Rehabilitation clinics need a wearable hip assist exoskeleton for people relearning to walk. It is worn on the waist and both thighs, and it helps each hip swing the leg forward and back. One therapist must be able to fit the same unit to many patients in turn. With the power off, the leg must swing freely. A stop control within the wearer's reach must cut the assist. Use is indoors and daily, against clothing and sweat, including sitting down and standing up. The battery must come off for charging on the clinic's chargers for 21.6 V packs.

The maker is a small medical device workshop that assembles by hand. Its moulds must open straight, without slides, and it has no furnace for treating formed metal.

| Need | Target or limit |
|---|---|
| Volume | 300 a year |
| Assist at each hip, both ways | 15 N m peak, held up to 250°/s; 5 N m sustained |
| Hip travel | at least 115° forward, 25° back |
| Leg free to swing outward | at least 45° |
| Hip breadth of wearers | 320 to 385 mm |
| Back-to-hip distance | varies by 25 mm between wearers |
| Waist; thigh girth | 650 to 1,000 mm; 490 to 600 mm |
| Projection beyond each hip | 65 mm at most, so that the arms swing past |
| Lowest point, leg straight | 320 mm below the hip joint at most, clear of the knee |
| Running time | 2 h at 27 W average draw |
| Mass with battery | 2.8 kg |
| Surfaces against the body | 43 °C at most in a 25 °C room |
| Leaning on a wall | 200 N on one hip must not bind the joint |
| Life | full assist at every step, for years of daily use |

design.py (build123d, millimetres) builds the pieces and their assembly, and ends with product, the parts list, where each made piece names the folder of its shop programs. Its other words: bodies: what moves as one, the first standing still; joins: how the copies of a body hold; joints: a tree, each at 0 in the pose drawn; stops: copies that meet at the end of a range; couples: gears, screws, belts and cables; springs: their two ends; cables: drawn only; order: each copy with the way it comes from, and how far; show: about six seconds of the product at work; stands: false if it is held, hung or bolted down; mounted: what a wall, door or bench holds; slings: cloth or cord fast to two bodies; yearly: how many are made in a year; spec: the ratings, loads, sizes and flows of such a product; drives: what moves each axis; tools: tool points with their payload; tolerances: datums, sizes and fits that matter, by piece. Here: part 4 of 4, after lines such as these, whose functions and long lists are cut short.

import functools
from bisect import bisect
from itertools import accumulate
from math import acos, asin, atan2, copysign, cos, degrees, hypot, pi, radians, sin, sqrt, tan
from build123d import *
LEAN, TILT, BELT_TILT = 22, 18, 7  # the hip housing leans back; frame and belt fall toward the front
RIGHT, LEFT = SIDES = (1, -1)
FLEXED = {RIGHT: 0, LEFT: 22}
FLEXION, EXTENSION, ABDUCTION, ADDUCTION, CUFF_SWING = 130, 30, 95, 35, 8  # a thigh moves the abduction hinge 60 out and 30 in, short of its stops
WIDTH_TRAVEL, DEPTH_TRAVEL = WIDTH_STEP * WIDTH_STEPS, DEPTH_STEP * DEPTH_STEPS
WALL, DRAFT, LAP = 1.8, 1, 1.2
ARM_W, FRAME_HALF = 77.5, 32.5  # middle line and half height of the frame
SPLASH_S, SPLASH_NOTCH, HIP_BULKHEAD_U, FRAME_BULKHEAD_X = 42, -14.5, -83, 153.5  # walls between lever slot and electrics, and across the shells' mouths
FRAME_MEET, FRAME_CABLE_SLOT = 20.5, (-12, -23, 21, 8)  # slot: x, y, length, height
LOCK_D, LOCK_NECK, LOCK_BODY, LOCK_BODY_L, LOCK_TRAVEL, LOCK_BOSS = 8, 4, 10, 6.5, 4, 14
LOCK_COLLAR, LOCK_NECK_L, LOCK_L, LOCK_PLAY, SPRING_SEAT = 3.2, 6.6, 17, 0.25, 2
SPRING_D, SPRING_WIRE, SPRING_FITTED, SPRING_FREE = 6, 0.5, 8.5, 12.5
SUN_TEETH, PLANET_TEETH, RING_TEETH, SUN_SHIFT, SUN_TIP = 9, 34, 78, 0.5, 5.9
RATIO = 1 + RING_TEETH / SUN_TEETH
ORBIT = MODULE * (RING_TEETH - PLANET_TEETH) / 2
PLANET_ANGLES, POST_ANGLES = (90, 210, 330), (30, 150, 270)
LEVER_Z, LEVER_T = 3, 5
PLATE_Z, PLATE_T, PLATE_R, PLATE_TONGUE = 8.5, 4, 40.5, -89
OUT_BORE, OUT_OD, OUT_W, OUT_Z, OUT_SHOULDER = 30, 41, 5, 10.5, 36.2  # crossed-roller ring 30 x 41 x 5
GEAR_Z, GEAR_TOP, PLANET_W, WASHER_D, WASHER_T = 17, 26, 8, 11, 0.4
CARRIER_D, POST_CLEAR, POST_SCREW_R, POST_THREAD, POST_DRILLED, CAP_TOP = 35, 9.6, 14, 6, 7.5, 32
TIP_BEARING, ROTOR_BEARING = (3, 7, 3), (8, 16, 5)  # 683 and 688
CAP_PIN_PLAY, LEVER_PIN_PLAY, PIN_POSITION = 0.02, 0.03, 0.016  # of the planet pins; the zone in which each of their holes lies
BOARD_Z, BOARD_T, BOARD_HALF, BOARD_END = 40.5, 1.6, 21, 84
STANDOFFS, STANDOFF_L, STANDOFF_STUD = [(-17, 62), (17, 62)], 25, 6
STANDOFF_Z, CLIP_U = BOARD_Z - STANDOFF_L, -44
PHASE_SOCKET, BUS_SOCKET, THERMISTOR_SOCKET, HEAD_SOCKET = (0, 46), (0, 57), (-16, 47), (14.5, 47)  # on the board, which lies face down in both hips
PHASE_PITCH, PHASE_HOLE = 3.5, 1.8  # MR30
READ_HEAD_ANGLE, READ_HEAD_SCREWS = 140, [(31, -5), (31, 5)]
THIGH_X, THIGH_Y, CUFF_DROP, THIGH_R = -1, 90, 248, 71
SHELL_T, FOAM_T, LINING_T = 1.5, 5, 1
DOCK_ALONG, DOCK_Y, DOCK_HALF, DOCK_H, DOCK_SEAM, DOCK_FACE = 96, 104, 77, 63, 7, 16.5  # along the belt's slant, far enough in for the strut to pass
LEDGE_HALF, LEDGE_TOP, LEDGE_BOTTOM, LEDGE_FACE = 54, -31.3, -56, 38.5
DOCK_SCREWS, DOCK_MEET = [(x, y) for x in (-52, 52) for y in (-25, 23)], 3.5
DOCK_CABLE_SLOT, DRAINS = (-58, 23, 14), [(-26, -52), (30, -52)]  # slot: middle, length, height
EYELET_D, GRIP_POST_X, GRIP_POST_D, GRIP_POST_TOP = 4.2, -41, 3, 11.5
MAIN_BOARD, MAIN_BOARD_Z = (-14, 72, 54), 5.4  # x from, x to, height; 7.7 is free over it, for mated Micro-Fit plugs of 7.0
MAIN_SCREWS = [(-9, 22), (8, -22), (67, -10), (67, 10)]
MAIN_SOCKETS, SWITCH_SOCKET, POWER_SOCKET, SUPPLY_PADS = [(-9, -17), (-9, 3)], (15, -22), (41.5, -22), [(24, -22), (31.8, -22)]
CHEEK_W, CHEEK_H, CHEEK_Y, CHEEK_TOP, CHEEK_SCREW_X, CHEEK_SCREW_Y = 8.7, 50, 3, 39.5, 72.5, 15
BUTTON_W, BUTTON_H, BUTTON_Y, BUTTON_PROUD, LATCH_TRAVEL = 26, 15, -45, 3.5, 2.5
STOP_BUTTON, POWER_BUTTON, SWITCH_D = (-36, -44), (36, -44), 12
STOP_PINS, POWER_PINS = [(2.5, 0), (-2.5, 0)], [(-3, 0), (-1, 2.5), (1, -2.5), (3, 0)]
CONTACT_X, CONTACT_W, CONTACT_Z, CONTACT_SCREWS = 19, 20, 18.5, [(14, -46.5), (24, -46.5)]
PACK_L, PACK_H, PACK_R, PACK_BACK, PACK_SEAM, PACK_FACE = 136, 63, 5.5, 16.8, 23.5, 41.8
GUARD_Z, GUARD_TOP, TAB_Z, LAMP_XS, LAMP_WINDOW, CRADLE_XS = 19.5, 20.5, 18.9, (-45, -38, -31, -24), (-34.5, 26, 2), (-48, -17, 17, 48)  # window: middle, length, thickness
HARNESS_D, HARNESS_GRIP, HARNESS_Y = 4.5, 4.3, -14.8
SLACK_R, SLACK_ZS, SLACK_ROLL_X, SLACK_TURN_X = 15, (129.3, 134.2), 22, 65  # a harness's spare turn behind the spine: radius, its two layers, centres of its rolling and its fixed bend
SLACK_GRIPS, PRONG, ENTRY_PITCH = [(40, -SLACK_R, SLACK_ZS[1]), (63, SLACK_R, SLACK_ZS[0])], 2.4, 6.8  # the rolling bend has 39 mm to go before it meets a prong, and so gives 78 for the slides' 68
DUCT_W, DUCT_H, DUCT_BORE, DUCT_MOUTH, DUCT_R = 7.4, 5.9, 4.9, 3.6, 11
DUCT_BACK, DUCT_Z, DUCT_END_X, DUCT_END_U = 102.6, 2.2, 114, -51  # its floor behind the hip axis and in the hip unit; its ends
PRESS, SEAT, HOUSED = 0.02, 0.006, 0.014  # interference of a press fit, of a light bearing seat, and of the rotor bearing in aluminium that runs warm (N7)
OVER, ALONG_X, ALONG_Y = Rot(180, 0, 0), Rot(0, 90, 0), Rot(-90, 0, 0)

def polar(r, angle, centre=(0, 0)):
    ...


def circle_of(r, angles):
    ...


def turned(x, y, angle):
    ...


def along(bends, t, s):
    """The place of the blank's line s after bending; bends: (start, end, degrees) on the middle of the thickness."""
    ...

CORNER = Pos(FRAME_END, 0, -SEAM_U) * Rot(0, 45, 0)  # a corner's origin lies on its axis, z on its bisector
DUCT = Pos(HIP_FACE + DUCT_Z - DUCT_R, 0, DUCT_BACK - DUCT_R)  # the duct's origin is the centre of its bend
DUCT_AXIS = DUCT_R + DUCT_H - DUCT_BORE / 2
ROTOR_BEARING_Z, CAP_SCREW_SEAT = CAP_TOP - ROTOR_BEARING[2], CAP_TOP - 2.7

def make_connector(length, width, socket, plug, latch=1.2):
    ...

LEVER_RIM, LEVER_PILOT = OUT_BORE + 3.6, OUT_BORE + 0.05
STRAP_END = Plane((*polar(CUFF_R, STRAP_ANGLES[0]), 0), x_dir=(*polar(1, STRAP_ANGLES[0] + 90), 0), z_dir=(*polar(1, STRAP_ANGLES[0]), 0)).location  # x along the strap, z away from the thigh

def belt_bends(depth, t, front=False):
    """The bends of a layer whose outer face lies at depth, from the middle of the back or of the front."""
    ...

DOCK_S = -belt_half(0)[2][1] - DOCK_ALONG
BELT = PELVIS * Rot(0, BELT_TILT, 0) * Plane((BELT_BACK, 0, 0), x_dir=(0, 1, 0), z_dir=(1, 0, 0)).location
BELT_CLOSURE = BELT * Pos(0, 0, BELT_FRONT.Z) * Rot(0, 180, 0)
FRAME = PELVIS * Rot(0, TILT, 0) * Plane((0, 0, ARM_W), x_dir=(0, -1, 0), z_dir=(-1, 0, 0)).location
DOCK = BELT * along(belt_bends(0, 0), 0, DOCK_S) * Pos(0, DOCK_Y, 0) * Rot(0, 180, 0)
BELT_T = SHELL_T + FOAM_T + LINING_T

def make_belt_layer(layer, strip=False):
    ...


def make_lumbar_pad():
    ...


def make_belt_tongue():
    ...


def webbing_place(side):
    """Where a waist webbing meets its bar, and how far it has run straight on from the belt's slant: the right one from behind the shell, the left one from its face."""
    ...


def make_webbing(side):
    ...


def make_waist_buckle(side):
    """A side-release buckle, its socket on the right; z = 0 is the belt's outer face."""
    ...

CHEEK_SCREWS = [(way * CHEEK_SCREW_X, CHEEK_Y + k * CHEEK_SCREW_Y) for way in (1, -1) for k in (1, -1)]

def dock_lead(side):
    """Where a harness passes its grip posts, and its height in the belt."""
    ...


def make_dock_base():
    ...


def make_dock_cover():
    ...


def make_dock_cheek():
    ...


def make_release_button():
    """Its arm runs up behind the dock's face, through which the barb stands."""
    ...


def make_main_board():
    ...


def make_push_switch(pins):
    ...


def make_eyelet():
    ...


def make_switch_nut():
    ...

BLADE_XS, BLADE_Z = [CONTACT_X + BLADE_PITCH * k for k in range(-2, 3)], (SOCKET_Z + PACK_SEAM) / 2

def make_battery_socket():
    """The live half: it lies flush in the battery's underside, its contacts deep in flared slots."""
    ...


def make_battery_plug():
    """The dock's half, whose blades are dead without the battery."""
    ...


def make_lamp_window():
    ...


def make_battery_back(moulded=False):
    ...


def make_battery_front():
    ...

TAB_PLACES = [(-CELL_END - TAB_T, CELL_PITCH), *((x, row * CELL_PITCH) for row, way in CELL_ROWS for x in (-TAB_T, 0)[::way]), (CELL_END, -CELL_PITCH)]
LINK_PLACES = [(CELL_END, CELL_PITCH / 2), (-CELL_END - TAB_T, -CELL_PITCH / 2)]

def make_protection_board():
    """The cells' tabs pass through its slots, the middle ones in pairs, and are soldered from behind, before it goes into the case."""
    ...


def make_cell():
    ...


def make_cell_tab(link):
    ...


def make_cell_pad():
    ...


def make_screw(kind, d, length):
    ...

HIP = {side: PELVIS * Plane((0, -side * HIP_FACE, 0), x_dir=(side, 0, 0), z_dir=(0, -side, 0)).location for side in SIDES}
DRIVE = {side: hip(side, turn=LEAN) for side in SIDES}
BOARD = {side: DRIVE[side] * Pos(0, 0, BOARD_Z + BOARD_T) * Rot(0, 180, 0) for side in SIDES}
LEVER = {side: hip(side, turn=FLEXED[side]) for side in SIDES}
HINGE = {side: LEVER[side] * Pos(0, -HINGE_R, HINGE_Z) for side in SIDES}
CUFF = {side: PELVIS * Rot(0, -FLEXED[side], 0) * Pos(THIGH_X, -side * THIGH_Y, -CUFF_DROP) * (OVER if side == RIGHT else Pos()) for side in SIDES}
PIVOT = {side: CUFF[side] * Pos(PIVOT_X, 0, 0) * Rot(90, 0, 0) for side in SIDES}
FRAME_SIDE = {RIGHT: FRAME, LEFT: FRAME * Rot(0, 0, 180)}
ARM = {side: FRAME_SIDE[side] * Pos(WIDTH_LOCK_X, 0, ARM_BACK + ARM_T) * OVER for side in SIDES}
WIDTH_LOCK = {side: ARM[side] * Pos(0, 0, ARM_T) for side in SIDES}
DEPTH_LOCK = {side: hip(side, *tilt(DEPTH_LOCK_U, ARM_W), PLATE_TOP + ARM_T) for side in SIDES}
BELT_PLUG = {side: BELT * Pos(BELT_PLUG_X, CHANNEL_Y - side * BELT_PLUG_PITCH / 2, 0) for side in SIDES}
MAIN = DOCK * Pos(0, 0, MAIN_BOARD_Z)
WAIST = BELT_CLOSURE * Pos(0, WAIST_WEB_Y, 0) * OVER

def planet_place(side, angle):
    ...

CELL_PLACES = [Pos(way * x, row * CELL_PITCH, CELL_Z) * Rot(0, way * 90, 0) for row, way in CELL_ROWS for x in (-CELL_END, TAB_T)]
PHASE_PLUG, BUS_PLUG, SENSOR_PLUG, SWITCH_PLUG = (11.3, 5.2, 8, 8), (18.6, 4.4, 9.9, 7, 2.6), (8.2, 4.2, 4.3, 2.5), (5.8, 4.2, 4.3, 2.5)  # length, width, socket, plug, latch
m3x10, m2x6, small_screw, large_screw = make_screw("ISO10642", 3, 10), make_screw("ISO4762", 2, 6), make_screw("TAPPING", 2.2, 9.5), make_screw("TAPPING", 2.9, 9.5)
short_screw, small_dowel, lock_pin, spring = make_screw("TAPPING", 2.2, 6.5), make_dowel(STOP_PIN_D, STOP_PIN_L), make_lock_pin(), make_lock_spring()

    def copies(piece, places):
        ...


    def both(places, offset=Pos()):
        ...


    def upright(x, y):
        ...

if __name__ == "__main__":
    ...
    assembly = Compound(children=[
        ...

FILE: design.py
        *copies(make_connector(*BUS_PLUG), both(BELT_PLUG, Pos(0, 0, BUS_PLUG[1] / 2) * ALONG_X * Rot(0, 0, 90))),  # Belt connector
        BELT * make_belt_layer(0),  # Belt shell-1
        BELT * Pos(0, 0, SHELL_T) * make_belt_layer(1),  # Belt foam-1
        BELT * Pos(0, 0, SHELL_T) * make_belt_layer(1, True),  # Foam strip-1
        BELT * Pos(0, 0, SHELL_T + FOAM_T) * make_belt_layer(2),  # Belt lining-1
        BELT * Pos(0, 0, BELT_T) * make_lumbar_pad(),  # Lumbar pad-1
        BELT_CLOSURE * Pos(0, 0, BELT_T) * make_belt_tongue(),  # Belt tongue-1
        BELT_CLOSURE * webbing_place(RIGHT)[0] * make_webbing(RIGHT),  # Right webbing-1
        BELT_CLOSURE * webbing_place(LEFT)[0] * make_webbing(LEFT),  # Left webbing-1
        WAIST * make_waist_buckle(RIGHT),  # Waist buckle socket-1
        WAIST * make_waist_buckle(LEFT),  # Waist buckle prong-1
        DOCK * make_dock_base(),  # Dock base-1
        DOCK * make_dock_cover(),  # Dock cover-1
        *copies(make_eyelet(), [DOCK * Pos(x, y, -SHELL_T) * OVER for x, y in DOCK_SCREWS]),  # Dock eyelet
        *copies(make_screw("TAPPING", 2.9, 13), [DOCK * Pos(x, y, -SHELL_T - 0.5) * OVER for x, y in DOCK_SCREWS]),  # Dock screw
        MAIN * make_main_board(),  # Main board-1
        *copies(make_connector(*BUS_PLUG), [MAIN * Pos(x + 5, y, BOARD_T + 2.2) * Rot(0, -90, 0) * Rot(0, 0, -90) for x, y in MAIN_SOCKETS]),  # Dock connector
        MAIN * Pos(SWITCH_SOCKET[0], SWITCH_SOCKET[1] + 2, BOARD_T + 2.1) * Rot(90, 0, 0) * make_connector(*SWITCH_PLUG),  # Switch connector-1
        MAIN * Pos(POWER_SOCKET[0], POWER_SOCKET[1] + 2, BOARD_T + 2.1) * Rot(90, 0, 0) * make_connector(*SENSOR_PLUG),  # Power connector-1
        *copies(short_screw, [MAIN * Pos(x, y, BOARD_T) for x, y in MAIN_SCREWS]),  # Main board screw
        DOCK * make_battery_plug(),  # Battery plug-1
        *copies(small_screw, [DOCK * Pos(x, y, CONTACT_Z + 1.6) for x, y in CONTACT_SCREWS]),  # Socket screw
        DOCK * Pos(*STOP_BUTTON, LEDGE_FACE) * make_push_switch(STOP_PINS),  # Stop switch-1
        DOCK * Pos(*POWER_BUTTON, LEDGE_FACE) * make_push_switch(POWER_PINS),  # Power switch-1
        *copies(make_switch_nut(), [DOCK * Pos(x, y, LEDGE_FACE - WALL - 2) for x, y in (STOP_BUTTON, POWER_BUTTON)]),  # Switch nut
        DOCK * make_release_button(),  # Release button-1
        *copies(make_dock_cheek(), [DOCK * Pos(0, CHEEK_Y, 0) * Rot(0, 0, turn) for turn in (0, 180)]),  # Dock cheek
        *copies(small_screw, [DOCK * Pos(x, y, DOCK_FACE - WALL) * OVER for x, y in CHEEK_SCREWS]),  # Cheek screw
        DOCK * make_battery_back(),  # Battery back-1
        DOCK * make_battery_front(),  # Battery front-1
        DOCK * make_protection_board(),  # Protection board-1
        DOCK * make_battery_socket(),  # Battery socket-1
        DOCK * Pos(LAMP_WINDOW[0], PACK_H / 2 - LAMP_WINDOW[2], (GUARD_TOP + PACK_SEAM) / 2) * ALONG_Y * make_lamp_window(),  # Lamp window-1
        *copies(make_cell_pad(), [DOCK * Pos(x, 0, GUARD_TOP) for x in (CRADLE_XS[0], CRADLE_XS[-1])]),  # Cell pad
        *copies(make_cell(), [DOCK * place for place in CELL_PLACES]),  # Cell
        *copies(make_cell_tab(False), [upright(x, y) for x, y in TAB_PLACES]),  # Cell tab
        *copies(make_cell_tab(True), [upright(x, y) for x, y in LINK_PLACES]),  # Cell link
    ])


# ---------------------------------------------------------------- The product
def point(place, x=0, y=0, z=0):
    return [round(v, 3) for v in (place * Pos(x, y, z)).position]


def way(place, x=0, y=0, z=1):
    return [round(v, 6) for v in ((place * Pos(x, y, z)).position - place.position).normalized()]


def many(name, first, last=None):
    return [f"{name}-{k}" for k in range(first, (last or first) + 1)]


def put(names, place=None, toward=(0, 0, 1), travel=30, **more):
    names = [names] if isinstance(names, str) else names
    return {"put": names, **({"from": way(place, *toward), "travel": travel} if place else {}), **more}


def thread(d, pitch, start, end, male=False):
    return {"male": male, "d": d, "pitch": pitch, "from": start, "to": end}


def cable(d, finish, stations):
    """stations: (body, point); the cable runs smoothly through them."""
    points = [Vector(*p) for body, p in stations]
    unit = [(b - a).normalized() for a, b in zip(points, points[1:])]
    ways = [unit[0], *((a + b).normalized() for a, b in zip(unit, unit[1:])), unit[-1]]
    return {"d": d, "finish": finish, "through": [[body, p, [round(v, 4) for v in w]] for (body, p), w in zip(stations, ways)]}


def run(body, place, points):
    return [(body, point(place, *p)) for p in points]


IN, OUT = (0, 0, -1), (0, 0, 1)
GREY, BLACK, CHARCOAL, ANODISED = "#555755 plastic", "#17171a plastic", "#3a3a3d plastic", "#1c1d24 anodised"


def made(name, material, finish, **more):
    return {name: {"folder": name.lower().replace(" ", "_"), "material": material, "finish": finish, **more}}


def bought(name, what, **more):
    return {name: {"bought": what, **more}}


MOTOR = "frameless outer-rotor brushless motor 68 x 12, 18 slots, 20 poles, 24 V, 0.65 N m rated, 1.75 N m peak at 12 A, with thermistor"  # its winding loses 12 W at rated torque and 88 W at peak
BUCKLE = "magnetic buckle for 38 mm webbing, with pull loop"
ANGLE_SENSOR = "absolute magnetic arc encoder 3.3 V, scale and read head"
pieces = {
    **made("Frame back", "PC-ABS", GREY), **made("Frame front", "PC-ABS", GREY),
    **made("Frame spine", "aluminium 6061-T6", "aluminium"), **made("Spine collar", "aluminium 7075-T6", "aluminium"), **made("Spine saddle", "aluminium 6061-T6", "aluminium"),
    **made("Width guide", "acetal (POM)", BLACK), **made("Guide shim", "PET", "white plastic"), **made("Thrust plug", "acetal (POM)", BLACK), **made("Harness duct", "PA12", BLACK),
    **made("Corner cover", "PC-ABS", GREY), **made("Corner liner", "PC-ABS", GREY),
    **made("Side arm", "aluminium 7075-T6", ANODISED),
    **made("Lock pin", "aluminium 6061-T6", ANODISED), **made("Lock spring", "stainless steel 304", "stainless steel"),
    **made("Right hip carrier", "aluminium 7075-T6", "aluminium"), **made("Left hip carrier", "aluminium 7075-T6", "aluminium"),

    **made("Slide keeper", "aluminium 6061-T6", "aluminium"), **made("Strip shim", "stainless steel 304", "stainless steel"), **made("Harness clip", "PA12", BLACK),
    **made("Ring gear", "alloy steel 42CrMo4", "steel"),
    **made("Planet", "case-hardening steel 16MnCr5", "steel"), **made("Sun shaft", "case-hardening steel 16MnCr5", "steel"),
    **made("Planet carrier", "aluminium 7075-T6", "aluminium"), **made("Carrier cap", "aluminium 7075-T6", "aluminium"),
    **made("Rotor hub", "aluminium 7075-T6", "aluminium"), **made("Drive housing", "aluminium 6061-T6", ANODISED),
    **made("Driver board", "FR4", "green"), **made("Main board", "FR4", "green"),
    **made("Right surround", "PC-ABS", GREY), **made("Left surround", "PC-ABS", GREY),
    **made("Right inner shell", "PC-ABS", BLACK), **made("Left inner shell", "PC-ABS", BLACK),
    **made("Gloss cover", "PC-ABS", "#0e1018 gloss plastic"), **made("Hip cushion", "foam", "black foam"), **made("Lug pad", "foam", "black foam"),
    **made("Hip lever", "aluminium 7075-T6", ANODISED), **made("Hinge leaf", "aluminium 6061-T6", ANODISED),  # 6061 bears the knuckle's hoop stress in sweat without cracking
    **made("Right strut", "aluminium 7075-T6", "#2a2b36 paint"), **made("Left strut", "aluminium 7075-T6", "#2a2b36 paint"),
    **made("Cuff block", "aluminium 6061-T6", ANODISED), **made("Cuff plate", "PA12", BLACK), **made("Strap keeper", "PA12", CHARCOAL),
    **made("Thigh band", "foam", "black fabric"), **made("Rear pad", "fabric", "black fabric"), **made("Thigh strap", "fabric", "black fabric"),
    **made("Lumbar plate", "PA12", BLACK), **made("Lumbar pad", "foam", "black fabric"),
    **made("Belt shell", "fabric", "#14141f fabric"), **made("Belt foam", "foam", "black foam"), **made("Foam strip", "foam", "black foam"), **made("Belt lining", "fabric", "black fabric"),
    **made("Belt tongue", "fabric", "black fabric"), **made("Right webbing", "fabric", "black fabric"), **made("Left webbing", "fabric", "black fabric"), **made("Belt loop", "fabric", "#14141f fabric"),
    **made("Dock base", "PC-ABS V0", BLACK), **made("Dock cover", "PC-ABS V0", "#29292c plastic"),
    **made("Dock cheek", "PA12", CHARCOAL), **made("Release button", "PA12", "#2f62c8 plastic"),
    **made("Battery back", "PC-ABS V0", CHARCOAL, set=True), **made("Battery front", "PC-ABS V0", CHARCOAL), **made("Lamp window", "acrylic", "clear"),
    **made("Cell pad", "foam", "black foam"), **made("Cell tab", "nickel silver", "nickel silver"), **made("Cell link", "nickel silver", "nickel silver"),
    **bought("Stator", MOTOR, finish="copper", material="steel", grams=118), **bought("Rotor ring", MOTOR, finish="blackened steel", material="steel", grams=66),
    **{f"Output bearing {ring}": {"bought": "crossed roller bearing 30 x 41 x 5", "finish": "steel", "material": "steel", "grams": 10} for ring in ("outer", "inner")},
    **{f"{name} bearing {ring}": {"bought": f"BEARING {size}"} for name, size in (("Sun", 683), ("Rotor", 688)) for ring in ("outer", "inner")},  # the 688 has seals on both sides
    **{f"{ring} shim": {"bought": f"steel shim ring {size} x 0.2, from a set of 0.1 to 0.35", "finish": "steel", "material": "steel", "grams": 0.3} for ring, size in (("Outer", "37.2 x 40.8"), ("Inner", "30.2 x 33.8"))},
    **bought("Output seal", "ORING 33.5x1.5", finish="black rubber", material="rubber NBR"),  # 50 Shore A and greased, so that it drags by 0.15 N m
    **bought("Slide strip", "PTFE-lined steel-backed plain bearing strip 47 x 5.3 x 1", finish="dark grey plastic", material="PTFE", grams=1.8),
    **bought("Needle bearing", "drawn cup needle roller bearing HK 0408, 4 x 8 x 8", finish="steel", material="steel", grams=1.6),
    **bought("Thrust washer", "thrust washer 4 x 11 x 0.4", finish="bronze", material="bronze", grams=0.3),
    **bought("Encoder magnet", "MAGNET 6x2.5"),
    **bought("Angle scale", ANGLE_SENSOR, finish="black rubber", grams=1.5), **bought("Read head", ANGLE_SENSOR, finish="black plastic", grams=2),
    **bought("Stop buffer", "polyurethane sleeve 6.75 x 10 x 4, 90 Shore A, stretched over a screw head", finish="black rubber", material="TPU", grams=0.2),
    **bought("Standoff", "aluminium hexagon spacer M3 x 25, male and female", finish="aluminium", material="aluminium", grams=1.4, threads=[thread(3, 0.5, [0, 0, 0], [0, 0, -STANDOFF_STUD], True), thread(3, 0.5, [0, 0, STANDOFF_L], [0, 0, STANDOFF_L - 7])]),
    **bought("Hinge bush", "preloaded flanged polymer plain bearing 6 x 8 x 8", finish="dark grey plastic", material="acetal (POM)", grams=0.3),
    **bought("Phase connector", "MR30 connector, 3 poles, 15 A, socket and plug", finish="yellow plastic", grams=2),
    **bought("Bus connector", "Micro-Fit 3.0 upright connector, 5 poles, 8.5 A, socket and plug", finish="black plastic", grams=2),
    **bought("Dock connector", "Micro-Fit 3.0 angled connector, 5 poles, 8.5 A, socket and plug", finish="black plastic", grams=2),
    **bought("Belt connector", "Micro-Fit 3.0 wire-to-wire connector, 5 poles, 8.5 A, socket and plug", finish="black plastic", grams=2),
    **bought("Thermistor connector", "JST GH upright connector, 2 poles, socket and plug", finish="white plastic", grams=0.2),
    **bought("Power connector", "JST GH angled connector, 4 poles, socket and plug", finish="white plastic", grams=0.3),
    **bought("Sensor connector", "JST GH upright connector, 4 poles, socket and plug", finish="white plastic", grams=0.3),
    **bought("Switch connector", "JST GH angled connector, 2 poles, socket and plug", finish="white plastic", grams=0.2),
    **bought("Battery socket", "blade battery connector, 5 poles, 20 A, socket", finish="black plastic", grams=3),
    **bought("Battery plug", "blade battery connector, 5 poles, 20 A, plug", finish="black plastic", grams=2),
    **{name: {"bought": f"sealed latching push switch 12 mm, 36 V 2 A, {job}", "finish": finish, "grams": 5, "threads": [thread(SWITCH_D, 0.75, [0, 0, 0], [0, 0, -12], True)]}
       for name, job, finish in (("Stop switch", "red stop button", "#e8402f plastic"), ("Power switch", "power button with a lit ring", "black plastic"))},
    **bought("Switch nut", "panel nut M12 x 0.75", finish="nickel", material="brass", grams=1, threads=[thread(SWITCH_D, 0.75, [0, 0, 0], [0, 0, 2])]),
    **bought("Protection board", "6S lithium-ion protection board 20 A with fuse, thermistor and four level lamps", finish="green", grams=17),
    **bought("Cell", "lithium-ion cell 18650, 3.6 V, 3000 mAh, 20 A, nickel-plated steel can", material="steel", finish="green plastic", grams=47),
    **{f"Buckle {half}": {"bought": BUCKLE, "finish": CHARCOAL, "material": "acetal (POM)", "grams": 8} for half in ("base", "clip")},
    **{f"Waist buckle {half}": {"bought": "side-release buckle for 38 mm webbing", "finish": BLACK, "material": "acetal (POM)", "grams": 10} for half in ("socket", "prong")},
    **bought("Pull loop", BUCKLE, finish="black fabric", material="fabric", grams=0.4),
    **bought("Stop pin", "ISO2338 3x8"), **bought("Keeper dowel", "ISO2338 3x8"), **bought("Width stop", "ISO2338 3x14"), **bought("Pivot pin", "ISO2338 5x40"),
    **bought("Lumbar washer", "large washer 4.3 x 12 x 1 to ISO 7093", finish="stainless steel", material="stainless steel", grams=0.8),
    **bought("Loop washer", "large washer 3.2 x 9 x 0.8 to ISO 7093", finish="stainless steel", material="stainless steel", grams=0.35),
    **bought("Planet pin", "loose bearing needle 4 x 23.8 to ISO 3096, grade 2 (0/-0.002), 60 HRC", finish="steel", material="steel", grams=2.4),
    **bought("Hinge pin", "hardened stainless dowel pin 6 x 35 to ISO 8734", finish="stainless steel", material="stainless steel", grams=7.7),
    **bought("Dock eyelet", "flanged brass eyelet 3.2 x 4.2 x 1.5, flange 8", finish="nickel", material="brass", grams=0.3),
    # The machine screws carry a locking patch, which their names leave out
    **{f"{name} screw": {"bought": size, "finish": "blackened steel"} for size, names in {
        "ISO10642 M3x8": ["Ring"], "ISO10642 M3x10": ["Keeper", "Leaf", "Block"], "ISO10642 M3x12": ["Lever"], "ISO4762 M2x6": ["Housing", "Read head"], "ISO4762 M2.5x8": ["Cap"], "ISO4762 M4x5": ["Stop"],
        "ISO7045 M2x5": ["Board"], "ISO7045 M3x6": ["Standoff"], "TAPPING 2.2x6.5": ["Buckle", "Main board"], "TAPPING 2.2x9.5": ["Corner", "Cover", "Socket", "Cheek"],
        "TAPPING 2.2x16": ["Shell"], "TAPPING 2.9x9.5": ["Frame"], "TAPPING 2.9x13": ["Dock"], "ISO7380 M3x16": ["Loop"], "ISO7380 M4x20": ["Lumbar"], "ISO4026 M8x6": ["Gib"]}.items() for name in names},
}
bodies, joins, joints, stops, couples, springs, slings, drives, tools, cables, hip_groups, thigh_steps = {"pelvis": ["Frame spine-1"]}, [], [], [], [], [], [], [], [], [], [], []

for n, side, name in ((1, RIGHT, "right"), (2, LEFT, "left")):
    def own(piece, count=1):
        return many(piece, count * (n - 1) + 1, count * n)

    def one(piece):
        return f"{name.capitalize()} {piece}-1" if piece.islower() else f"{piece}-{n}"

    unit, corner, tail, outward = HIP[side], FRAME_SIDE[side] * CORNER, CUFF[side] * STRAP_END, (side, 0, 0)
    planets, cups, washers = own("Planet", 3), own("Needle bearing", 3), (own("Thrust washer", 3), many("Thrust washer", 3 * n + 4, 3 * n + 6))
    width_pin, depth_pin, width_spring, depth_spring = f"Lock pin-{n}", f"Lock pin-{n + 2}", f"Lock spring-{n}", f"Lock spring-{n + 2}"
    connectors = [one("Phase connector"), one("Bus connector"), one("Sensor connector"), one("Thermistor connector")]
    bodies |= {
        f"{name} width lock": [width_pin],
        f"{name} arm": [*map(one, ("Side arm", "Stop pin", "Corner cover", "Corner liner", "Harness duct")), *own("Corner screw", 2)],
        f"{name} hip unit": [
            *map(one, ("hip carrier", "surround", "inner shell", "Slide keeper", "Output bearing outer", "Outer shim", "Ring gear", "Stator", "Drive housing", "Harness clip", "Driver board", "Read head", "Gloss cover", "Hip cushion", "Belt loop")),
            *own("Keeper dowel", 2), *own("Keeper screw", 4), *own("Ring screw", 6), *own("Housing screw", 6), *own("Standoff", 2), *own("Board screw", 4), *own("Standoff screw", 2),
            *own("Stop screw", 2), *own("Stop buffer", 2), *own("Read head screw", 2), *own("Cover screw", 3), *own("Shell screw", 4), *own("Slide strip", 2), *own("Strip shim", 2), *own("Loop washer", 2), *own("Loop screw", 2), *connectors, depth_spring],
        f"{name} depth lock": [depth_pin],
        f"{name} lever": [
            *map(one, ("Hip lever", "Planet carrier", "Carrier cap", "Output bearing inner", "Inner shim", "Output seal", "Sun bearing outer", "Rotor bearing outer", "Angle scale", "Thrust plug", "Lug pad")),
            *own("Planet pin", 3), *washers[0], *washers[1], *own("Cap screw", 3), *own("Lever screw", 6), *own("Hinge bush", 2)],
        f"{name} rotor": list(map(one, ("Rotor hub", "Rotor ring", "Sun shaft", "Encoder magnet", "Sun bearing inner", "Rotor bearing inner"))),
        **{f"{name} planet {k + 1}": [planets[k], cups[k]] for k in range(3)},
        f"{name} strut": [*map(one, ("strut", "Hinge leaf", "Hinge pin", "Cuff block", "Pivot pin")), *own("Leaf screw", 4), *own("Block screw", 2)],
        f"{name} cuff": [*map(one, ("Cuff plate", "Thigh band", "Rear pad", "Thigh strap", "Strap keeper", "Buckle base", "Buckle clip", "Pull loop")), *own("Buckle screw", 2)],
    }
    for how, pairs in {
        "press": [
            ("Output bearing outer", "hip carrier"), ("Output bearing inner", "Planet carrier"), ("Sun bearing outer", "Planet carrier"), ("Rotor bearing outer", "Carrier cap"),
            ("Sun shaft", "Rotor hub"), ("Hinge pin", "Hinge leaf"), ("Pivot pin", "Cuff block"), ("Thrust plug", "Hip lever"), ("Stop pin", "Side arm")],
        "glue": [
            ("Sun bearing inner", "Sun shaft"), ("Rotor bearing inner", "Rotor hub"),  # the rotor slips into its bearings, with retaining compound
            ("Gloss cover", "surround"), ("Harness duct", "Corner liner"),  # a bead all round seals the cover on its deck
            ("Stator", "Ring gear"), ("Rotor ring", "Rotor hub"), ("Encoder magnet", "Sun shaft"), ("Angle scale", "Hip lever"), ("Lug pad", "Hip lever"), ("Thigh band", "Cuff plate"), ("Strap keeper", "Rear pad"),
            ("Hip cushion", "inner shell"), ("Thigh strap", "Rear pad")],  # these two hold by hook and loop, which sets the thigh's girth
        "sew": [("Rear pad", "Thigh band"), ("Thigh strap", "Buckle clip")],  # the strap's eye is sewn shut round the clip's bar
    }.items():
        joins += [[one(a), one(b), how] for a, b in pairs]
    for small, host, how in (
        (own("Keeper dowel", 2), "hip carrier", "press"), (own("Planet pin", 3), "Planet carrier", "press"),
        (own("Hinge bush", 2), "Hip lever", "press"), (connectors, "Driver board", "solder"),
    ):
        joins += [[copy, one(host), how] for copy in small]
    joins += [[*pair, "press"] for pair in (*zip(own("Stop buffer", 2), own("Stop screw", 2)), *zip(cups, planets))]
    joins += [[one(ring), "Frame spine-1", "glue"] for ring in ("Spine collar", "Spine saddle")] + [[one("Width stop"), "Frame spine-1", "press"], [one("Belt connector"), "Lumbar plate-1", "glue"]]
    slings.append([one("Belt loop"), "pelvis", f"{name} hip unit"])  # its hook and loop is opened to set the size

    flexing = [0, -1, 0]
    joints += [
        {"name": f"{name} width lock", "type": "slide", "on": "pelvis", "moves": f"{name} width lock", "at": point(WIDTH_LOCK[side]), "axis": way(WIDTH_LOCK[side]), "range": [0, LOCK_TRAVEL]},
        {"name": f"{name} width", "type": "slide", "on": "pelvis", "moves": f"{name} arm", "at": point(ARM[side]), "axis": [0, -side, 0], "range": [0, WIDTH_TRAVEL],
         "after": {f"{name} width lock": LOCK_TRAVEL}, "holds_by": [width_pin, one("Side arm")]},
        {"name": f"{name} depth", "type": "slide", "on": f"{name} arm", "moves": f"{name} hip unit", "at": point(DEPTH_LOCK[side]), "axis": way(FRAME, *IN), "range": [0, DEPTH_TRAVEL],
         "after": {f"{name} depth lock": LOCK_TRAVEL}, "holds_by": [depth_pin, one("Side arm")]},
        {"name": f"{name} depth lock", "type": "slide", "on": f"{name} hip unit", "moves": f"{name} depth lock", "at": point(DEPTH_LOCK[side]), "axis": way(unit), "range": [0, LOCK_TRAVEL]},
        {"name": f"{name} hip", "type": "hinge", "on": f"{name} hip unit", "moves": f"{name} lever", "at": point(unit, z=OUT_Z + OUT_W / 2), "axis": flexing, "range": [-EXTENSION - FLEXED[side], FLEXION - FLEXED[side]]},
        {"name": f"{name} rotor", "type": "hinge", "on": f"{name} hip unit", "moves": f"{name} rotor", "at": point(unit, z=CAP_TOP - 2.5), "axis": flexing},
        *({"name": f"{name} planet {k + 1}", "type": "hinge", "on": f"{name} lever", "moves": f"{name} planet {k + 1}", "at": point(planet_place(side, a), z=(GEAR_Z + GEAR_TOP) / 2), "axis": flexing} for k, a in enumerate(PLANET_ANGLES)),
        {"name": f"{name} abduction", "type": "hinge", "on": f"{name} lever", "moves": f"{name} strut", "at": point(HINGE[side]), "axis": way(HINGE[side], -1, 0, 0), "range": [-ADDUCTION, ABDUCTION],
         "holds_by": [one("Hinge pin"), own("Hinge bush", 2)[0]]},  # light friction only: in use the thigh holds it, and off the body it sinks inward
        {"name": f"{name} cuff", "type": "hinge", "on": f"{name} strut", "moves": f"{name} cuff", "at": point(PIVOT[side]), "axis": flexing, "range": [-CUFF_SWING, CUFF_SWING],
         "holds_by": [one("Pivot pin"), one("Cuff plate")]},
    ]
    stops += [
        *({"joint": f"{name} width", "at": at, "between": [one("Width stop"), one("Side arm")]} for at in (0, WIDTH_TRAVEL)),
        *({"joint": f"{name} depth", "at": at, "between": [one("Stop pin"), one("hip carrier")]} for at in (0, DEPTH_TRAVEL)),
        {"joint": f"{name} width lock", "at": 0, "between": [width_pin, one("Side arm")]}, {"joint": f"{name} width lock", "at": LOCK_TRAVEL, "between": [width_pin, "Frame front-1"]},
        {"joint": f"{name} depth lock", "at": 0, "between": [depth_pin, one("Side arm")]}, {"joint": f"{name} depth lock", "at": LOCK_TRAVEL, "between": [depth_pin, one("Slide keeper")]},
        {"joint": f"{name} abduction", "at": ABDUCTION, "between": [one("strut"), one("Hip lever")]}, {"joint": f"{name} abduction", "at": -ADDUCTION, "between": [one("Hinge leaf"), one("Hip lever")]},
        *({"joint": f"{name} cuff", "at": at, "between": [one("Cuff plate"), one("Cuff block")]} for at in (-CUFF_SWING, CUFF_SWING)),
    ]
    couples += [
        *({"follows": f"{name} planet {k + 1}", "drive": f"{name} hip", "ratio": -RING_TEETH / PLANET_TEETH, "between": [planet, one("Ring gear")], "planet": True} for k, planet in enumerate(planets)),
        {"follows": f"{name} rotor", "drive": f"{name} hip", "ratio": RATIO, "between": [one("Sun shaft"), planets[0]], "planet": True},
    ]
    springs += [
        {"copy": copy, "from": [base, point(place, z=SPRING_SEAT + SPRING_FITTED)], "to": [f"{name} {lock} lock", point(place, z=SPRING_SEAT)]}
        for copy, base, lock, place in ((width_spring, "pelvis", "width", WIDTH_LOCK[side]), (depth_spring, f"{name} hip unit", "depth", DEPTH_LOCK[side]))]
    drives.append({"joint": f"{name} hip", "by": [one("Stator"), one("Rotor ring")], "rated": 6, "peak": 15, "speed": 570, "brake": False})
    tools.append({"on": one("Cuff plate"), "at": point(CUFF[side], THIGH_R), "payload_kg": 0})

    hip_groups += [
        *({"group": f"{name} planet {k + 1}", "steps": [put(planets[k]), put(cups[k], unit)]} for k in range(3)),
        {"group": f"{name} gear set", "steps": [
            put(one("Planet carrier")), put([one("Sun bearing outer"), one("Sun bearing inner")], unit), put(own("Planet pin", 3), unit), put(washers[0], unit), *(put(f"@{name} planet {k + 1}", unit) for k in range(3)),
            put(washers[1], unit), put(one("Carrier cap"), unit), put(own("Cap screw", 3), unit), put([one("Rotor bearing outer"), one("Rotor bearing inner")], unit)]},
        {"group": f"{name} rotor", "steps": [put(one("Rotor hub")), put(one("Sun shaft"), unit), put(one("Encoder magnet"), unit), put(one("Rotor ring"), unit, IN)]},
        {"group": f"{name} lever", "steps": [
            put(one("Hip lever")), put(own("Hinge bush", 2)[0], HINGE[side], (-1, 0, 0), path=[[9 * v for v in way(HINGE[side], -1, 0, 0)], [20 * v for v in way(HINGE[side], 0, -1, 0)]]),
            put(own("Hinge bush", 2)[1], HINGE[side], (1, 0, 0), path=[[8.5 * v for v in way(HINGE[side], 1, 0, 0)], [20 * v for v in way(HINGE[side], 0, -1, 0)]]), put(one("Angle scale"), LEVER[side], (0, 1, 0)),
            put(one("Thrust plug"), unit, IN), put(one("Output seal"), unit)]},
        {"group": f"{name} board", "steps": [put(one("Driver board")), put(connectors, BOARD[side])]},
        {"group": f"{name} arm", "steps": [put(one("Side arm")), put(one("Stop pin"), unit, OUT, 12)]},
        {"group": f"{name} keeper", "steps": [put(one("Slide keeper")), put(own("Strip shim", 2), unit, IN), put(own("Slide strip", 2), unit, IN)]},  # grease keeps them in until it is screwed down
        {"group": f"{name} liner", "steps": [put(one("Corner liner")), put(one("Harness duct"), corner)]},
        {"group": f"{name} cover", "steps": [put(one("surround")), put(one("Gloss cover"), unit), put(own("Cover screw", 3), unit, IN, 40)]},
        {"group": f"{name} hip unit", "steps": [
            put(one("hip carrier")), put([one("Output bearing outer"), one("Output bearing inner")], unit), put([one("Outer shim"), one("Inner shim")], unit), put(one("Ring gear"), unit), put(own("Ring screw", 6), unit, IN), put(one("Stator"), unit),
            put(f"@{name} gear set", unit), put(f"@{name} lever", unit, IN), put(own("Lever screw", 6), unit, IN), put(f"@{name} rotor", unit), put(one("Drive housing"), unit, OUT, 35),
            put(own("Housing screw", 6), unit, OUT, 35), put(own("Stop screw", 2), unit, IN), put(own("Stop buffer", 2), unit, IN), put(one("Read head"), unit, IN), put(own("Read head screw", 2), unit, IN),
            put(one("Harness clip"), unit), put(own("Standoff", 2), unit), put(own("Keeper dowel", 2), unit), put(f"@{name} arm", unit, OUT, 180), put(depth_pin, unit), put(depth_spring, unit),
            put(f"@{name} keeper", unit), put(own("Keeper screw", 4), unit, IN), put(f"@{name} board", unit), put(own("Board screw", 4) + own("Standoff screw", 2), unit),
            # The hip's harness is plugged into the board here, and pressed into clip and duct; its other end hangs free
            put(one("Corner cover"), corner, OUT, 45), put(f"@{name} liner", corner, IN, 45), put(own("Corner screw", 2), corner, IN, 35),
            put(f"@{name} cover", unit, OUT, 45), put(one("inner shell"), unit, IN, 20), put(own("Shell screw", 4), unit, IN),
            put(one("Belt loop"), unit, IN), put(own("Loop washer", 2), unit, IN, 3), put(own("Loop screw", 2), unit, IN)]},
    ]
    thigh_steps += [
        {"group": f"{name} cuff", "steps": [
            put(one("Thigh band")), put(one("Cuff plate"), CUFF[side], (1, 0, 0)), put(one("Rear pad"), CUFF[side], (-1, 0.25, 0)), put(one("Strap keeper"), CUFF[side], (-0.8, 0.6, 0)),
            put([one("Buckle base"), one("Buckle clip"), one("Pull loop")], tail), put(own("Buckle screw", 2), tail), put(one("Thigh strap"), in_place="threaded")]},
        {"group": f"{name} thigh", "steps": [
            put(one("strut")), put(one("Hinge leaf"), unit, IN), put(own("Leaf screw", 4), unit), put(one("Cuff block"), CUFF[side], (-1, 0, 0)), put(own("Block screw", 2), CUFF[side], (1, 0, 0)),
            put(f"@{name} cuff", CUFF[side], (-1, 0, 0), 40), put(one("Pivot pin"), CUFF[side], (0, -1, 0), 45)]},
        put(f"@{name} thigh", LEVER[side], (0, -1, 0), 40), put(one("Hinge pin"), HINGE[side], outward, 40), put([one("Hip cushion"), one("Lug pad")], unit, IN, 20),
    ]

    # Motor leads, thermistor pair and the read head's lead, each to its plug on the driver board
    body, top = f"{name} hip unit", BOARD_Z - PHASE_PLUG[2] - PHASE_PLUG[3]
    for t, colour in ((-PHASE_PITCH, "red"), (0, "yellow"), (PHASE_PITCH, "blue")):
        cables.append(cable(1.6, f"{colour} rubber", run(body, DRIVE[side], [(t, 29, 17.6), (t, 32, 16.2), (t, 36, 15.2), (t, 40, 15.6), (t, 44.2, 18.2), (t, PHASE_SOCKET[1], top - 2), (t, PHASE_SOCKET[1], top)])))
    plug, (t, s) = BOARD_Z - SENSOR_PLUG[2] - SENSOR_PLUG[3], THERMISTOR_SOCKET
    cables.append(cable(1, "white rubber", run(body, DRIVE[side], [(5.1, 28.6, 17.6), (5.1, 32, 16.3), (5.1, 37, 15.8), (6.5, 42, 17), (11.5, 46, 22), (-t, s, plug - 4), (-t, s, plug)])))
    (t, s), head = HEAD_SOCKET, turned(28, 0, READ_HEAD_ANGLE - LEAN)
    under = [(side * x, y, 4.8) for x, y in [head, (-15.3, 30.5), (SPLASH_NOTCH, SPLASH_S - 2), (SPLASH_NOTCH + 0.3, SPLASH_S + 2)]] + [(9, 47.5, 4.8), (-1, 48, 5.2)] * (side == LEFT) + [(-11.5, 47.5, 6)] * (side == RIGHT)
    cables.append(cable(1.6, "black rubber", run(body, DRIVE[side], [*under, (-8.5, 49.5, 11), (-9, 49.5, 18), (-13, 48, 25), (-t, s, plug - 3), (-t, s, plug)])))

    # Belt harness: from the dock, where two posts grip it, along the channel in the foam to a connector under the lumbar pad
    (x, y), (grip, level), wire, channel = MAIN_SOCKETS[n - 1], dock_lead(side), MAIN_BOARD_Z + BOARD_T + 2.2, SHELL_T + FOAM_T / 2
    slot, plug_l, lying = DOCK_CABLE_SLOT[0], BUS_PLUG[2] + BUS_PLUG[3], BUS_PLUG[1] / 2
    stations = run("pelvis", DOCK, [(x + 5 - plug_l, y, wire), (x - 20, y, wire), (GRIP_POST_X, grip, 7.5), (slot + 7, level, 4.8), (slot - 1, level, 0), (slot - 11, level, -3.7)])
    stations += [("pelvis", point(BELT * along(belt_bends(0, 0), 0, -s), 0, DOCK_Y + level, channel)) for s in range(round(-DOCK_S) - 82, 50, -14)]
    cables.append(cable(HARNESS_D, "black rubber", stations + run("pelvis", BELT_PLUG[side], [(-16, side * 5.5, 3.5), (-5, side * 0.5, 2.5), (0, 0, lying)])))

    # Hip harness: from that connector behind the spine, where it makes one whole turn, and through the duct to the clip under the driver board.
    # Prongs hold the turn's outer bend; its inner bend rolls outward by half of what the two slides draw
    x, (near, far), duct = FRAME_CABLE_SLOT[0] + side * ENTRY_PITCH / 2, SLACK_ZS, DUCT_BACK + DUCT_AXIS - DUCT_R
    stations = run("pelvis", BELT_PLUG[side], [(plug_l, 0, lying), (plug_l + 8, 0, 2.5)])
    stations += run("pelvis", BELT, [(5.5, 82, -0.5), (-x, 77.5, -9)] if side == RIGHT else [(10, 100, 3), (-x, 89, 1), (-x, 79.5, -6)])
    entry = [(side * x + u, v, z) for u, v, z in ((0, -23, 108), (0, -23, 117), (2, -21.8, 125.8), (7.5, -18.8, 132.2), (17, -15.5, far))] + [(u, -SLACK_R, far) for u in (SLACK_GRIPS[0][0], SLACK_TURN_X - 7)]
    fixed = [(*polar(SLACK_R, a - 90, (SLACK_TURN_X, 0)), near + (far - near) * (1 + cos(radians(a))) / 2) for a in range(0, 181, 20)]
    rolling = [(SLACK_TURN_X - 7, SLACK_R), (SLACK_ROLL_X + 7, SLACK_R), *(polar(SLACK_R, a + 90, (SLACK_ROLL_X, 0)) for a in range(0, 181, 20)), (SLACK_ROLL_X + 7, -SLACK_R), (52, -SLACK_R)]
    under = [(62, -15.8, near), (75, -20, 126.5), (88, -22.5, 119), (101, -19, 110)]
    stations += run("pelvis", FRAME, [(side * u, v, z) for u, v, z in (*entry, *fixed, *((*p, near) for p in rolling), *under)])
    bend = [(DUCT.position.X + DUCT_AXIS * sin(radians(a)), DUCT.position.Z + DUCT_AXIS * cos(radians(a))) for a in (0, 30, 60, 90)]
    ducted = [(DUCT_END_X, duct), (DUCT_END_X + 10, duct), (bend[0][0] - 5, duct), *bend, (bend[-1][0], bend[-1][1] - 5), (bend[-1][0], -DUCT_END_U)]
    stations += run(f"{name} arm", FRAME, [(side * u, HARNESS_Y, z) for u, z in ducted])
    low = DUCT_Z + DUCT_AXIS - DUCT_R
    rising = [*((*turned(u, ARM_W + HARNESS_Y, -LEAN - TILT), low) for u in (CLIP_U - 1.5, CLIP_U + 1.5)), (12.5, 68, low), (10.5, 60, 7), (4, 57, 11.5), (*BUS_SOCKET, 19), (*BUS_SOCKET, BOARD_Z - plug_l)]
    cables.append(cable(HARNESS_D, "black rubber", stations + run(body, DRIVE[side], [(side * t, s, z) for t, s, z in rising])))

# Supply: the pack gives 21.6 V, 64.8 Wh, 20 A through its protection board, blade connector and two 1.5 mm2 wires to the main board (20 A fuse). It is charged off the body, in a cradle.
# Logic rail: 21.6 V, through a 1 A fuse and the power switch, whose ring the controller lights; a step-down converter on each board makes 3.3 V, 0.6 A from it for controller, inertial unit and encoders.
# Motor rail: 21.6 V, 18 A peak, switched on the main board by two transistors that conduct only while the stop switch is closed and the running controller agrees; a surge diode takes what the motors give back.
# One harness a side carries motor rail (9 A peak, slow 8 A fuse, 0.75 mm2), return, CAN pair and logic rail from the main board to the driver board. It parts under the lumbar pad, so that the belt comes off.
# Each driver board: three-phase bridge, 12 A peak, to its motor by three leads; thermistor pair; read head lead; rotor encoder and inertial unit are on the board. There is no brake.
# A second thermistor on the board, beside a post of the drive housing, reads the metal that lies near the wearer; the driver lowers the assist above 60 C, where the pads' faces stay under 43 C.
# With air through the surround's slots that metal reaches about 56 C at rated torque and a walking pace.
# A driver draws 9 A at most: peak torque up to 355 degrees a second, and less torque from there to the top speed. The assist is set by radio, from a tablet.
for (x, y), blade, colour in zip(SUPPLY_PADS, (BLADE_XS[0], BLADE_XS[-1]), ("red", "black")):
    top = MAIN_BOARD_Z + BOARD_T
    cables.append(cable(2.3, f"{colour} rubber", run("pelvis", DOCK, [(blade, -41, DOCK_FACE - WALL), (blade + 1.5, -39, 11.2), ((blade + 2 * x) / 3, -34, 11.2), (x, -27, 10.8), (x, y, top)])))
for (dx, dy), pole in zip(STOP_PINS, (-0.6, 0.6)):
    (x, y), (to_x, to_y) = STOP_BUTTON, SWITCH_SOCKET
    cables.append(cable(1, "white rubber", run("pelvis", DOCK, [(x + dx, y + dy, LEDGE_FACE - 21), (x + dx + 1, y + 1, 11), (-18, -35 - pole, 5), (0, -34 - pole, 4), (9, -35 - pole, 5.5), (to_x + pole, -32, 8), (to_x + pole, to_y - 4.8, 9.1)])))
for (dx, dy), pole in zip(POWER_PINS, (-1.9, -0.6, 0.6, 1.9)):
    (x, y), (to_x, to_y) = POWER_BUTTON, POWER_SOCKET
    cables.append(cable(0.9, "white rubber", run("pelvis", DOCK, [(x + dx, y + dy, LEDGE_FACE - 21), (x + dx + 0.5, y + dy + 1, 11.5), (to_x + pole - 2, -37, 9.1), (to_x + pole, -31, 9.1), (to_x + pole, to_y - 4.8, 9.1)])))

cells, tabs, links = many("Cell", 1, 6), many("Cell tab", 1, 8), many("Cell link", 1, 2)
bodies |= {"latch": ["Release button-1"], "battery": ["Battery back-1", "Battery front-1", "Protection board-1", "Battery socket-1", "Lamp window-1", *many("Cell pad", 1, 2), *cells, *tabs, *links]}
joints += [
    {"name": "latch", "type": "slide", "on": "pelvis", "moves": "latch", "at": point(DOCK, 0, BUTTON_Y, LEDGE_FACE), "axis": way(DOCK, *IN), "range": [0, LATCH_TRAVEL]},
    {"name": "battery", "type": "slide", "on": "pelvis", "moves": "battery", "at": point(DOCK, z=PACK_SEAM), "axis": way(DOCK, 0, 1, 0), "range": [0, 55], "comes_out": True, "after": {"latch": LATCH_TRAVEL}, "holds_by": ["Release button-1", "Battery back-1"]},
]
stops += [{"joint": "latch", "at": 0, "between": ["Release button-1", "Dock cover-1"]}, {"joint": "latch", "at": LATCH_TRAVEL, "between": ["Release button-1", "Dock base-1"]}, {"joint": "battery", "at": 0, "between": ["Battery back-1", "Dock cover-1"]}]
springs.append({"copy": "Lock spring-5", "from": ["pelvis", point(DOCK, 0, BUTTON_Y, WALL)], "to": ["latch", point(DOCK, 0, BUTTON_Y, WALL + SPRING_FITTED)]})
# Every tab and link is spot-welded to a cell's open end, before the cells are brought together on the board
WELDS = [(tabs[0], 1), *((tabs[k], k) for k in range(1, 7)), (tabs[7], 6), (links[0], 2), (links[0], 3), (links[1], 4), (links[1], 5)]
joins += [
    *([a + "-1", b + "-1", "sew"] for a, b in (
        ("Belt shell", "Lumbar plate"), ("Belt foam", "Belt shell"), ("Foam strip", "Belt shell"), ("Belt lining", "Belt foam"), ("Belt tongue", "Belt lining"), ("Right webbing", "Belt shell"),
        ("Right webbing", "Waist buckle socket"), ("Left webbing", "Waist buckle prong"))),  # each webbing's eye is sewn shut round its buckle's bar
    ["Left webbing-1", "Belt shell-1", "glue"], ["Lumbar pad-1", "Belt lining-1", "glue"],  # hook and loop: the webbing sets the waist, and the pad peels off the screws
    ["Battery front-1", "Battery back-1", "weld"], *([copy, "Battery back-1", "glue"] for copy in ("Protection board-1", "Battery socket-1", "Lamp window-1")),  # the case is welded by ultrasound, with the horn on the back's edge
    *([pad, "Protection board-1", "glue"] for pad in many("Cell pad", 1, 2)), *([tab, f"Cell-{k}", "weld"] for tab, k in WELDS), *([*tabs[k : k + 2], "solder"] for k in (1, 3, 5)),
    *([copy, "Protection board-1", "solder"] for copy in ("Battery socket-1", *tabs, *links)), *([copy, "Main board-1", "solder"] for copy in ("Switch connector-1", "Power connector-1", *many("Dock connector", 1, 2))),
]
UP, FORWARD, BACKWARD = (0, 1, 0), (1, 0, 0), (-1, 0, 0)
order = [
    put("Frame spine-1"), *(put(f"Spine {ring}-{n}", FRAME_SIDE[side], FORWARD, 110) for ring in ("saddle", "collar") for n, side in enumerate(SIDES, 1)),
    put(many("Guide shim", 1, 2), FRAME, FORWARD, 300), put(many("Width guide", 1, 2), FRAME, FORWARD, 300), put(many("Gib screw", 1, 4), FRAME, IN, 8),  # they are set later, with the arms drawn out
    *hip_groups, put("@right hip unit", FRAME, FORWARD, 150), put("@left hip unit", FRAME, BACKWARD, 150), put(many("Width stop", 1, 2), FRAME, IN, 20),
    # The hip harnesses are laid behind the spine, and their plugs hang out of the front cover's slot
    put("Frame back-1", FRAME, OUT, 45), put(many("Lock pin", 1, 2), FRAME, IN), put(many("Lock spring", 1, 2), FRAME, IN), put("Frame front-1", FRAME, IN, 45), put(many("Frame screw", 1, 8), FRAME, IN, 40),

    {"group": "dock cover", "steps": [
        put("Dock cover-1"), put(many("Dock cheek", 1, 2), DOCK), put(many("Cheek screw", 1, 4), DOCK, IN), put(["Stop switch-1", "Power switch-1"], DOCK), put(many("Switch nut", 1, 2), DOCK, IN, 40),
        put("Release button-1", DOCK, IN, 45)]},
    {"group": "main board", "steps": [put("Main board-1"), put([*many("Dock connector", 1, 2), "Switch connector-1", "Power connector-1"], DOCK)]},
    {"group": "dock", "steps": [put("Dock base-1"), put("@main board", DOCK), put(many("Main board screw", 1, 4), DOCK), put("Battery plug-1", DOCK), put(many("Socket screw", 1, 2), DOCK)]},
    {"group": "belt", "steps": [
        # The belt harnesses are laid into the channel before the lining is sewn on, and are plugged into the open dock
        put("Belt shell-1"), put("Lumbar plate-1", BELT, IN), put("Belt foam-1", BELT, UP, 120), put("Foam strip-1", BELT, UP, 60), put(many("Belt connector", 1, 2), BELT),
        put(["Waist buckle socket-1", "Waist buckle prong-1"], WAIST), put(["Right webbing-1", "Left webbing-1"], in_place="threaded"), put("Belt lining-1", BELT, UP, 120), put("Belt tongue-1", BELT, UP, 100),
        put("@dock", DOCK), put("Lock spring-5", DOCK), put("@dock cover", DOCK), put(many("Dock eyelet", 1, 4), DOCK, IN), put(many("Dock screw", 1, 4), DOCK, IN)]},
    # The hip harnesses are plugged in through the belt's window, and the pad covers them
    put("@belt", FRAME, IN, 220), put(many("Lumbar washer", 1, 4), FRAME, IN, 40), put(many("Lumbar screw", 1, 4), FRAME, IN, 40), put("Lumbar pad-1", BELT),
    *thigh_steps,
    {"group": "cell 1", "steps": [put(cells[0]), put(tabs[0], DOCK, BACKWARD), put(tabs[1], DOCK, FORWARD)]},
    {"group": "cells 2 and 3", "steps": [put(links[0]), put(cells[1:3], DOCK, BACKWARD), put(tabs[2:4], DOCK, BACKWARD)]},
    {"group": "cells 4 and 5", "steps": [put(links[1]), put(cells[3:5], DOCK, FORWARD), put(tabs[4:6], DOCK, FORWARD)]},
    {"group": "cell 6", "steps": [put(cells[5]), put(tabs[6], DOCK, BACKWARD), put(tabs[7], DOCK, FORWARD)]},
    {"group": "cell block", "steps": [
        put("Protection board-1"), put(["Battery socket-1", *many("Cell pad", 1, 2)], DOCK), *(put(group, DOCK) for group in ("@cell 1", "@cells 2 and 3", "@cells 4 and 5", "@cell 6"))]},
    {"group": "battery", "steps": [put("Battery back-1"), put("Lamp window-1", DOCK), put("@cell block", DOCK), put("Battery front-1", DOCK)]},
    put("@battery", DOCK, UP, 80, aside={"Release button-1": [LATCH_TRAVEL * v for v in way(DOCK, *IN)]}),
]

# The three pin holes of carrier, cap and lever are each reamed in one set-up, and placed from the face that seats and from the register
tolerances = {
    name: {"general": "ISO 2768-mK", "datums": [[*polar(ORBIT, POST_ANGLES[0]), seat], [0, register_d / 2, register_z]],
           "features": [{"at": [x, y, z], "size": "H7", "position": PIN_POSITION} for x, y in circle_of(ORBIT, PLANET_ANGLES)]}
    for name, seat, register_d, register_z, z in (
        ("Planet carrier", PLATE_Z, OUT_BORE + SEAT, OUT_Z + OUT_W / 2, (PLATE_Z + GEAR_Z) / 2),
        ("Carrier cap", GEAR_TOP, ROTOR_BEARING[1] - HOUSED, (ROTOR_BEARING_Z + CAP_TOP) / 2, (GEAR_TOP + CAP_TOP) / 2),
        ("Hip lever", PLATE_Z, LEVER_PILOT, (PLATE_Z + OUT_Z) / 2, (LEVER_Z + PLATE_Z) / 2))}

product = {
    "name": "Wearable hip assist exoskeleton",
    "yearly": 300,
    "pieces": pieces, "bodies": bodies, "joins": joins, "joints": joints, "stops": stops, "couples": couples, "springs": springs, "slings": slings,
    "drives": drives, "tools": tools, "cables": cables, "order": order, "tolerances": tolerances,
    "stands": False, "mounted": ["Belt lining-1", "Lumbar pad-1"],  # it is worn, not bolted down
    "show": [
        {"move": {"right hip": 32, "left hip": -40, "right cuff": -6, "left cuff": 6}, "seconds": 1},
        {"move": {"right hip": -18, "left hip": 10, "right cuff": 6, "left cuff": -6}, "seconds": 1},
        {"move": {"right hip": 32, "left hip": -40, "right cuff": -6, "left cuff": 6}, "seconds": 1},
        {"move": {"right hip": -25, "left hip": 48, "right cuff": 0, "left cuff": 0, "left abduction": 12}, "seconds": 1.2},
        {"move": {"right hip": 65, "left hip": -40, "right abduction": 14, "left abduction": 0}, "seconds": 1.2},
        {"move": {"right hip": 120, "left hip": 98, "right abduction": 0}, "seconds": 1.4},
        {"move": {"right hip": 0, "left hip": 0}, "seconds": 1.4},
    ],
    "spec": {"grams": 2800, "size": [None, 432, 435], "volts": 21.6, "watts": 27, "run_hours": 2, "loads": [{"joint": f"{name} hip", "newton_metres": 15} for name in ("right", "left")]},
}
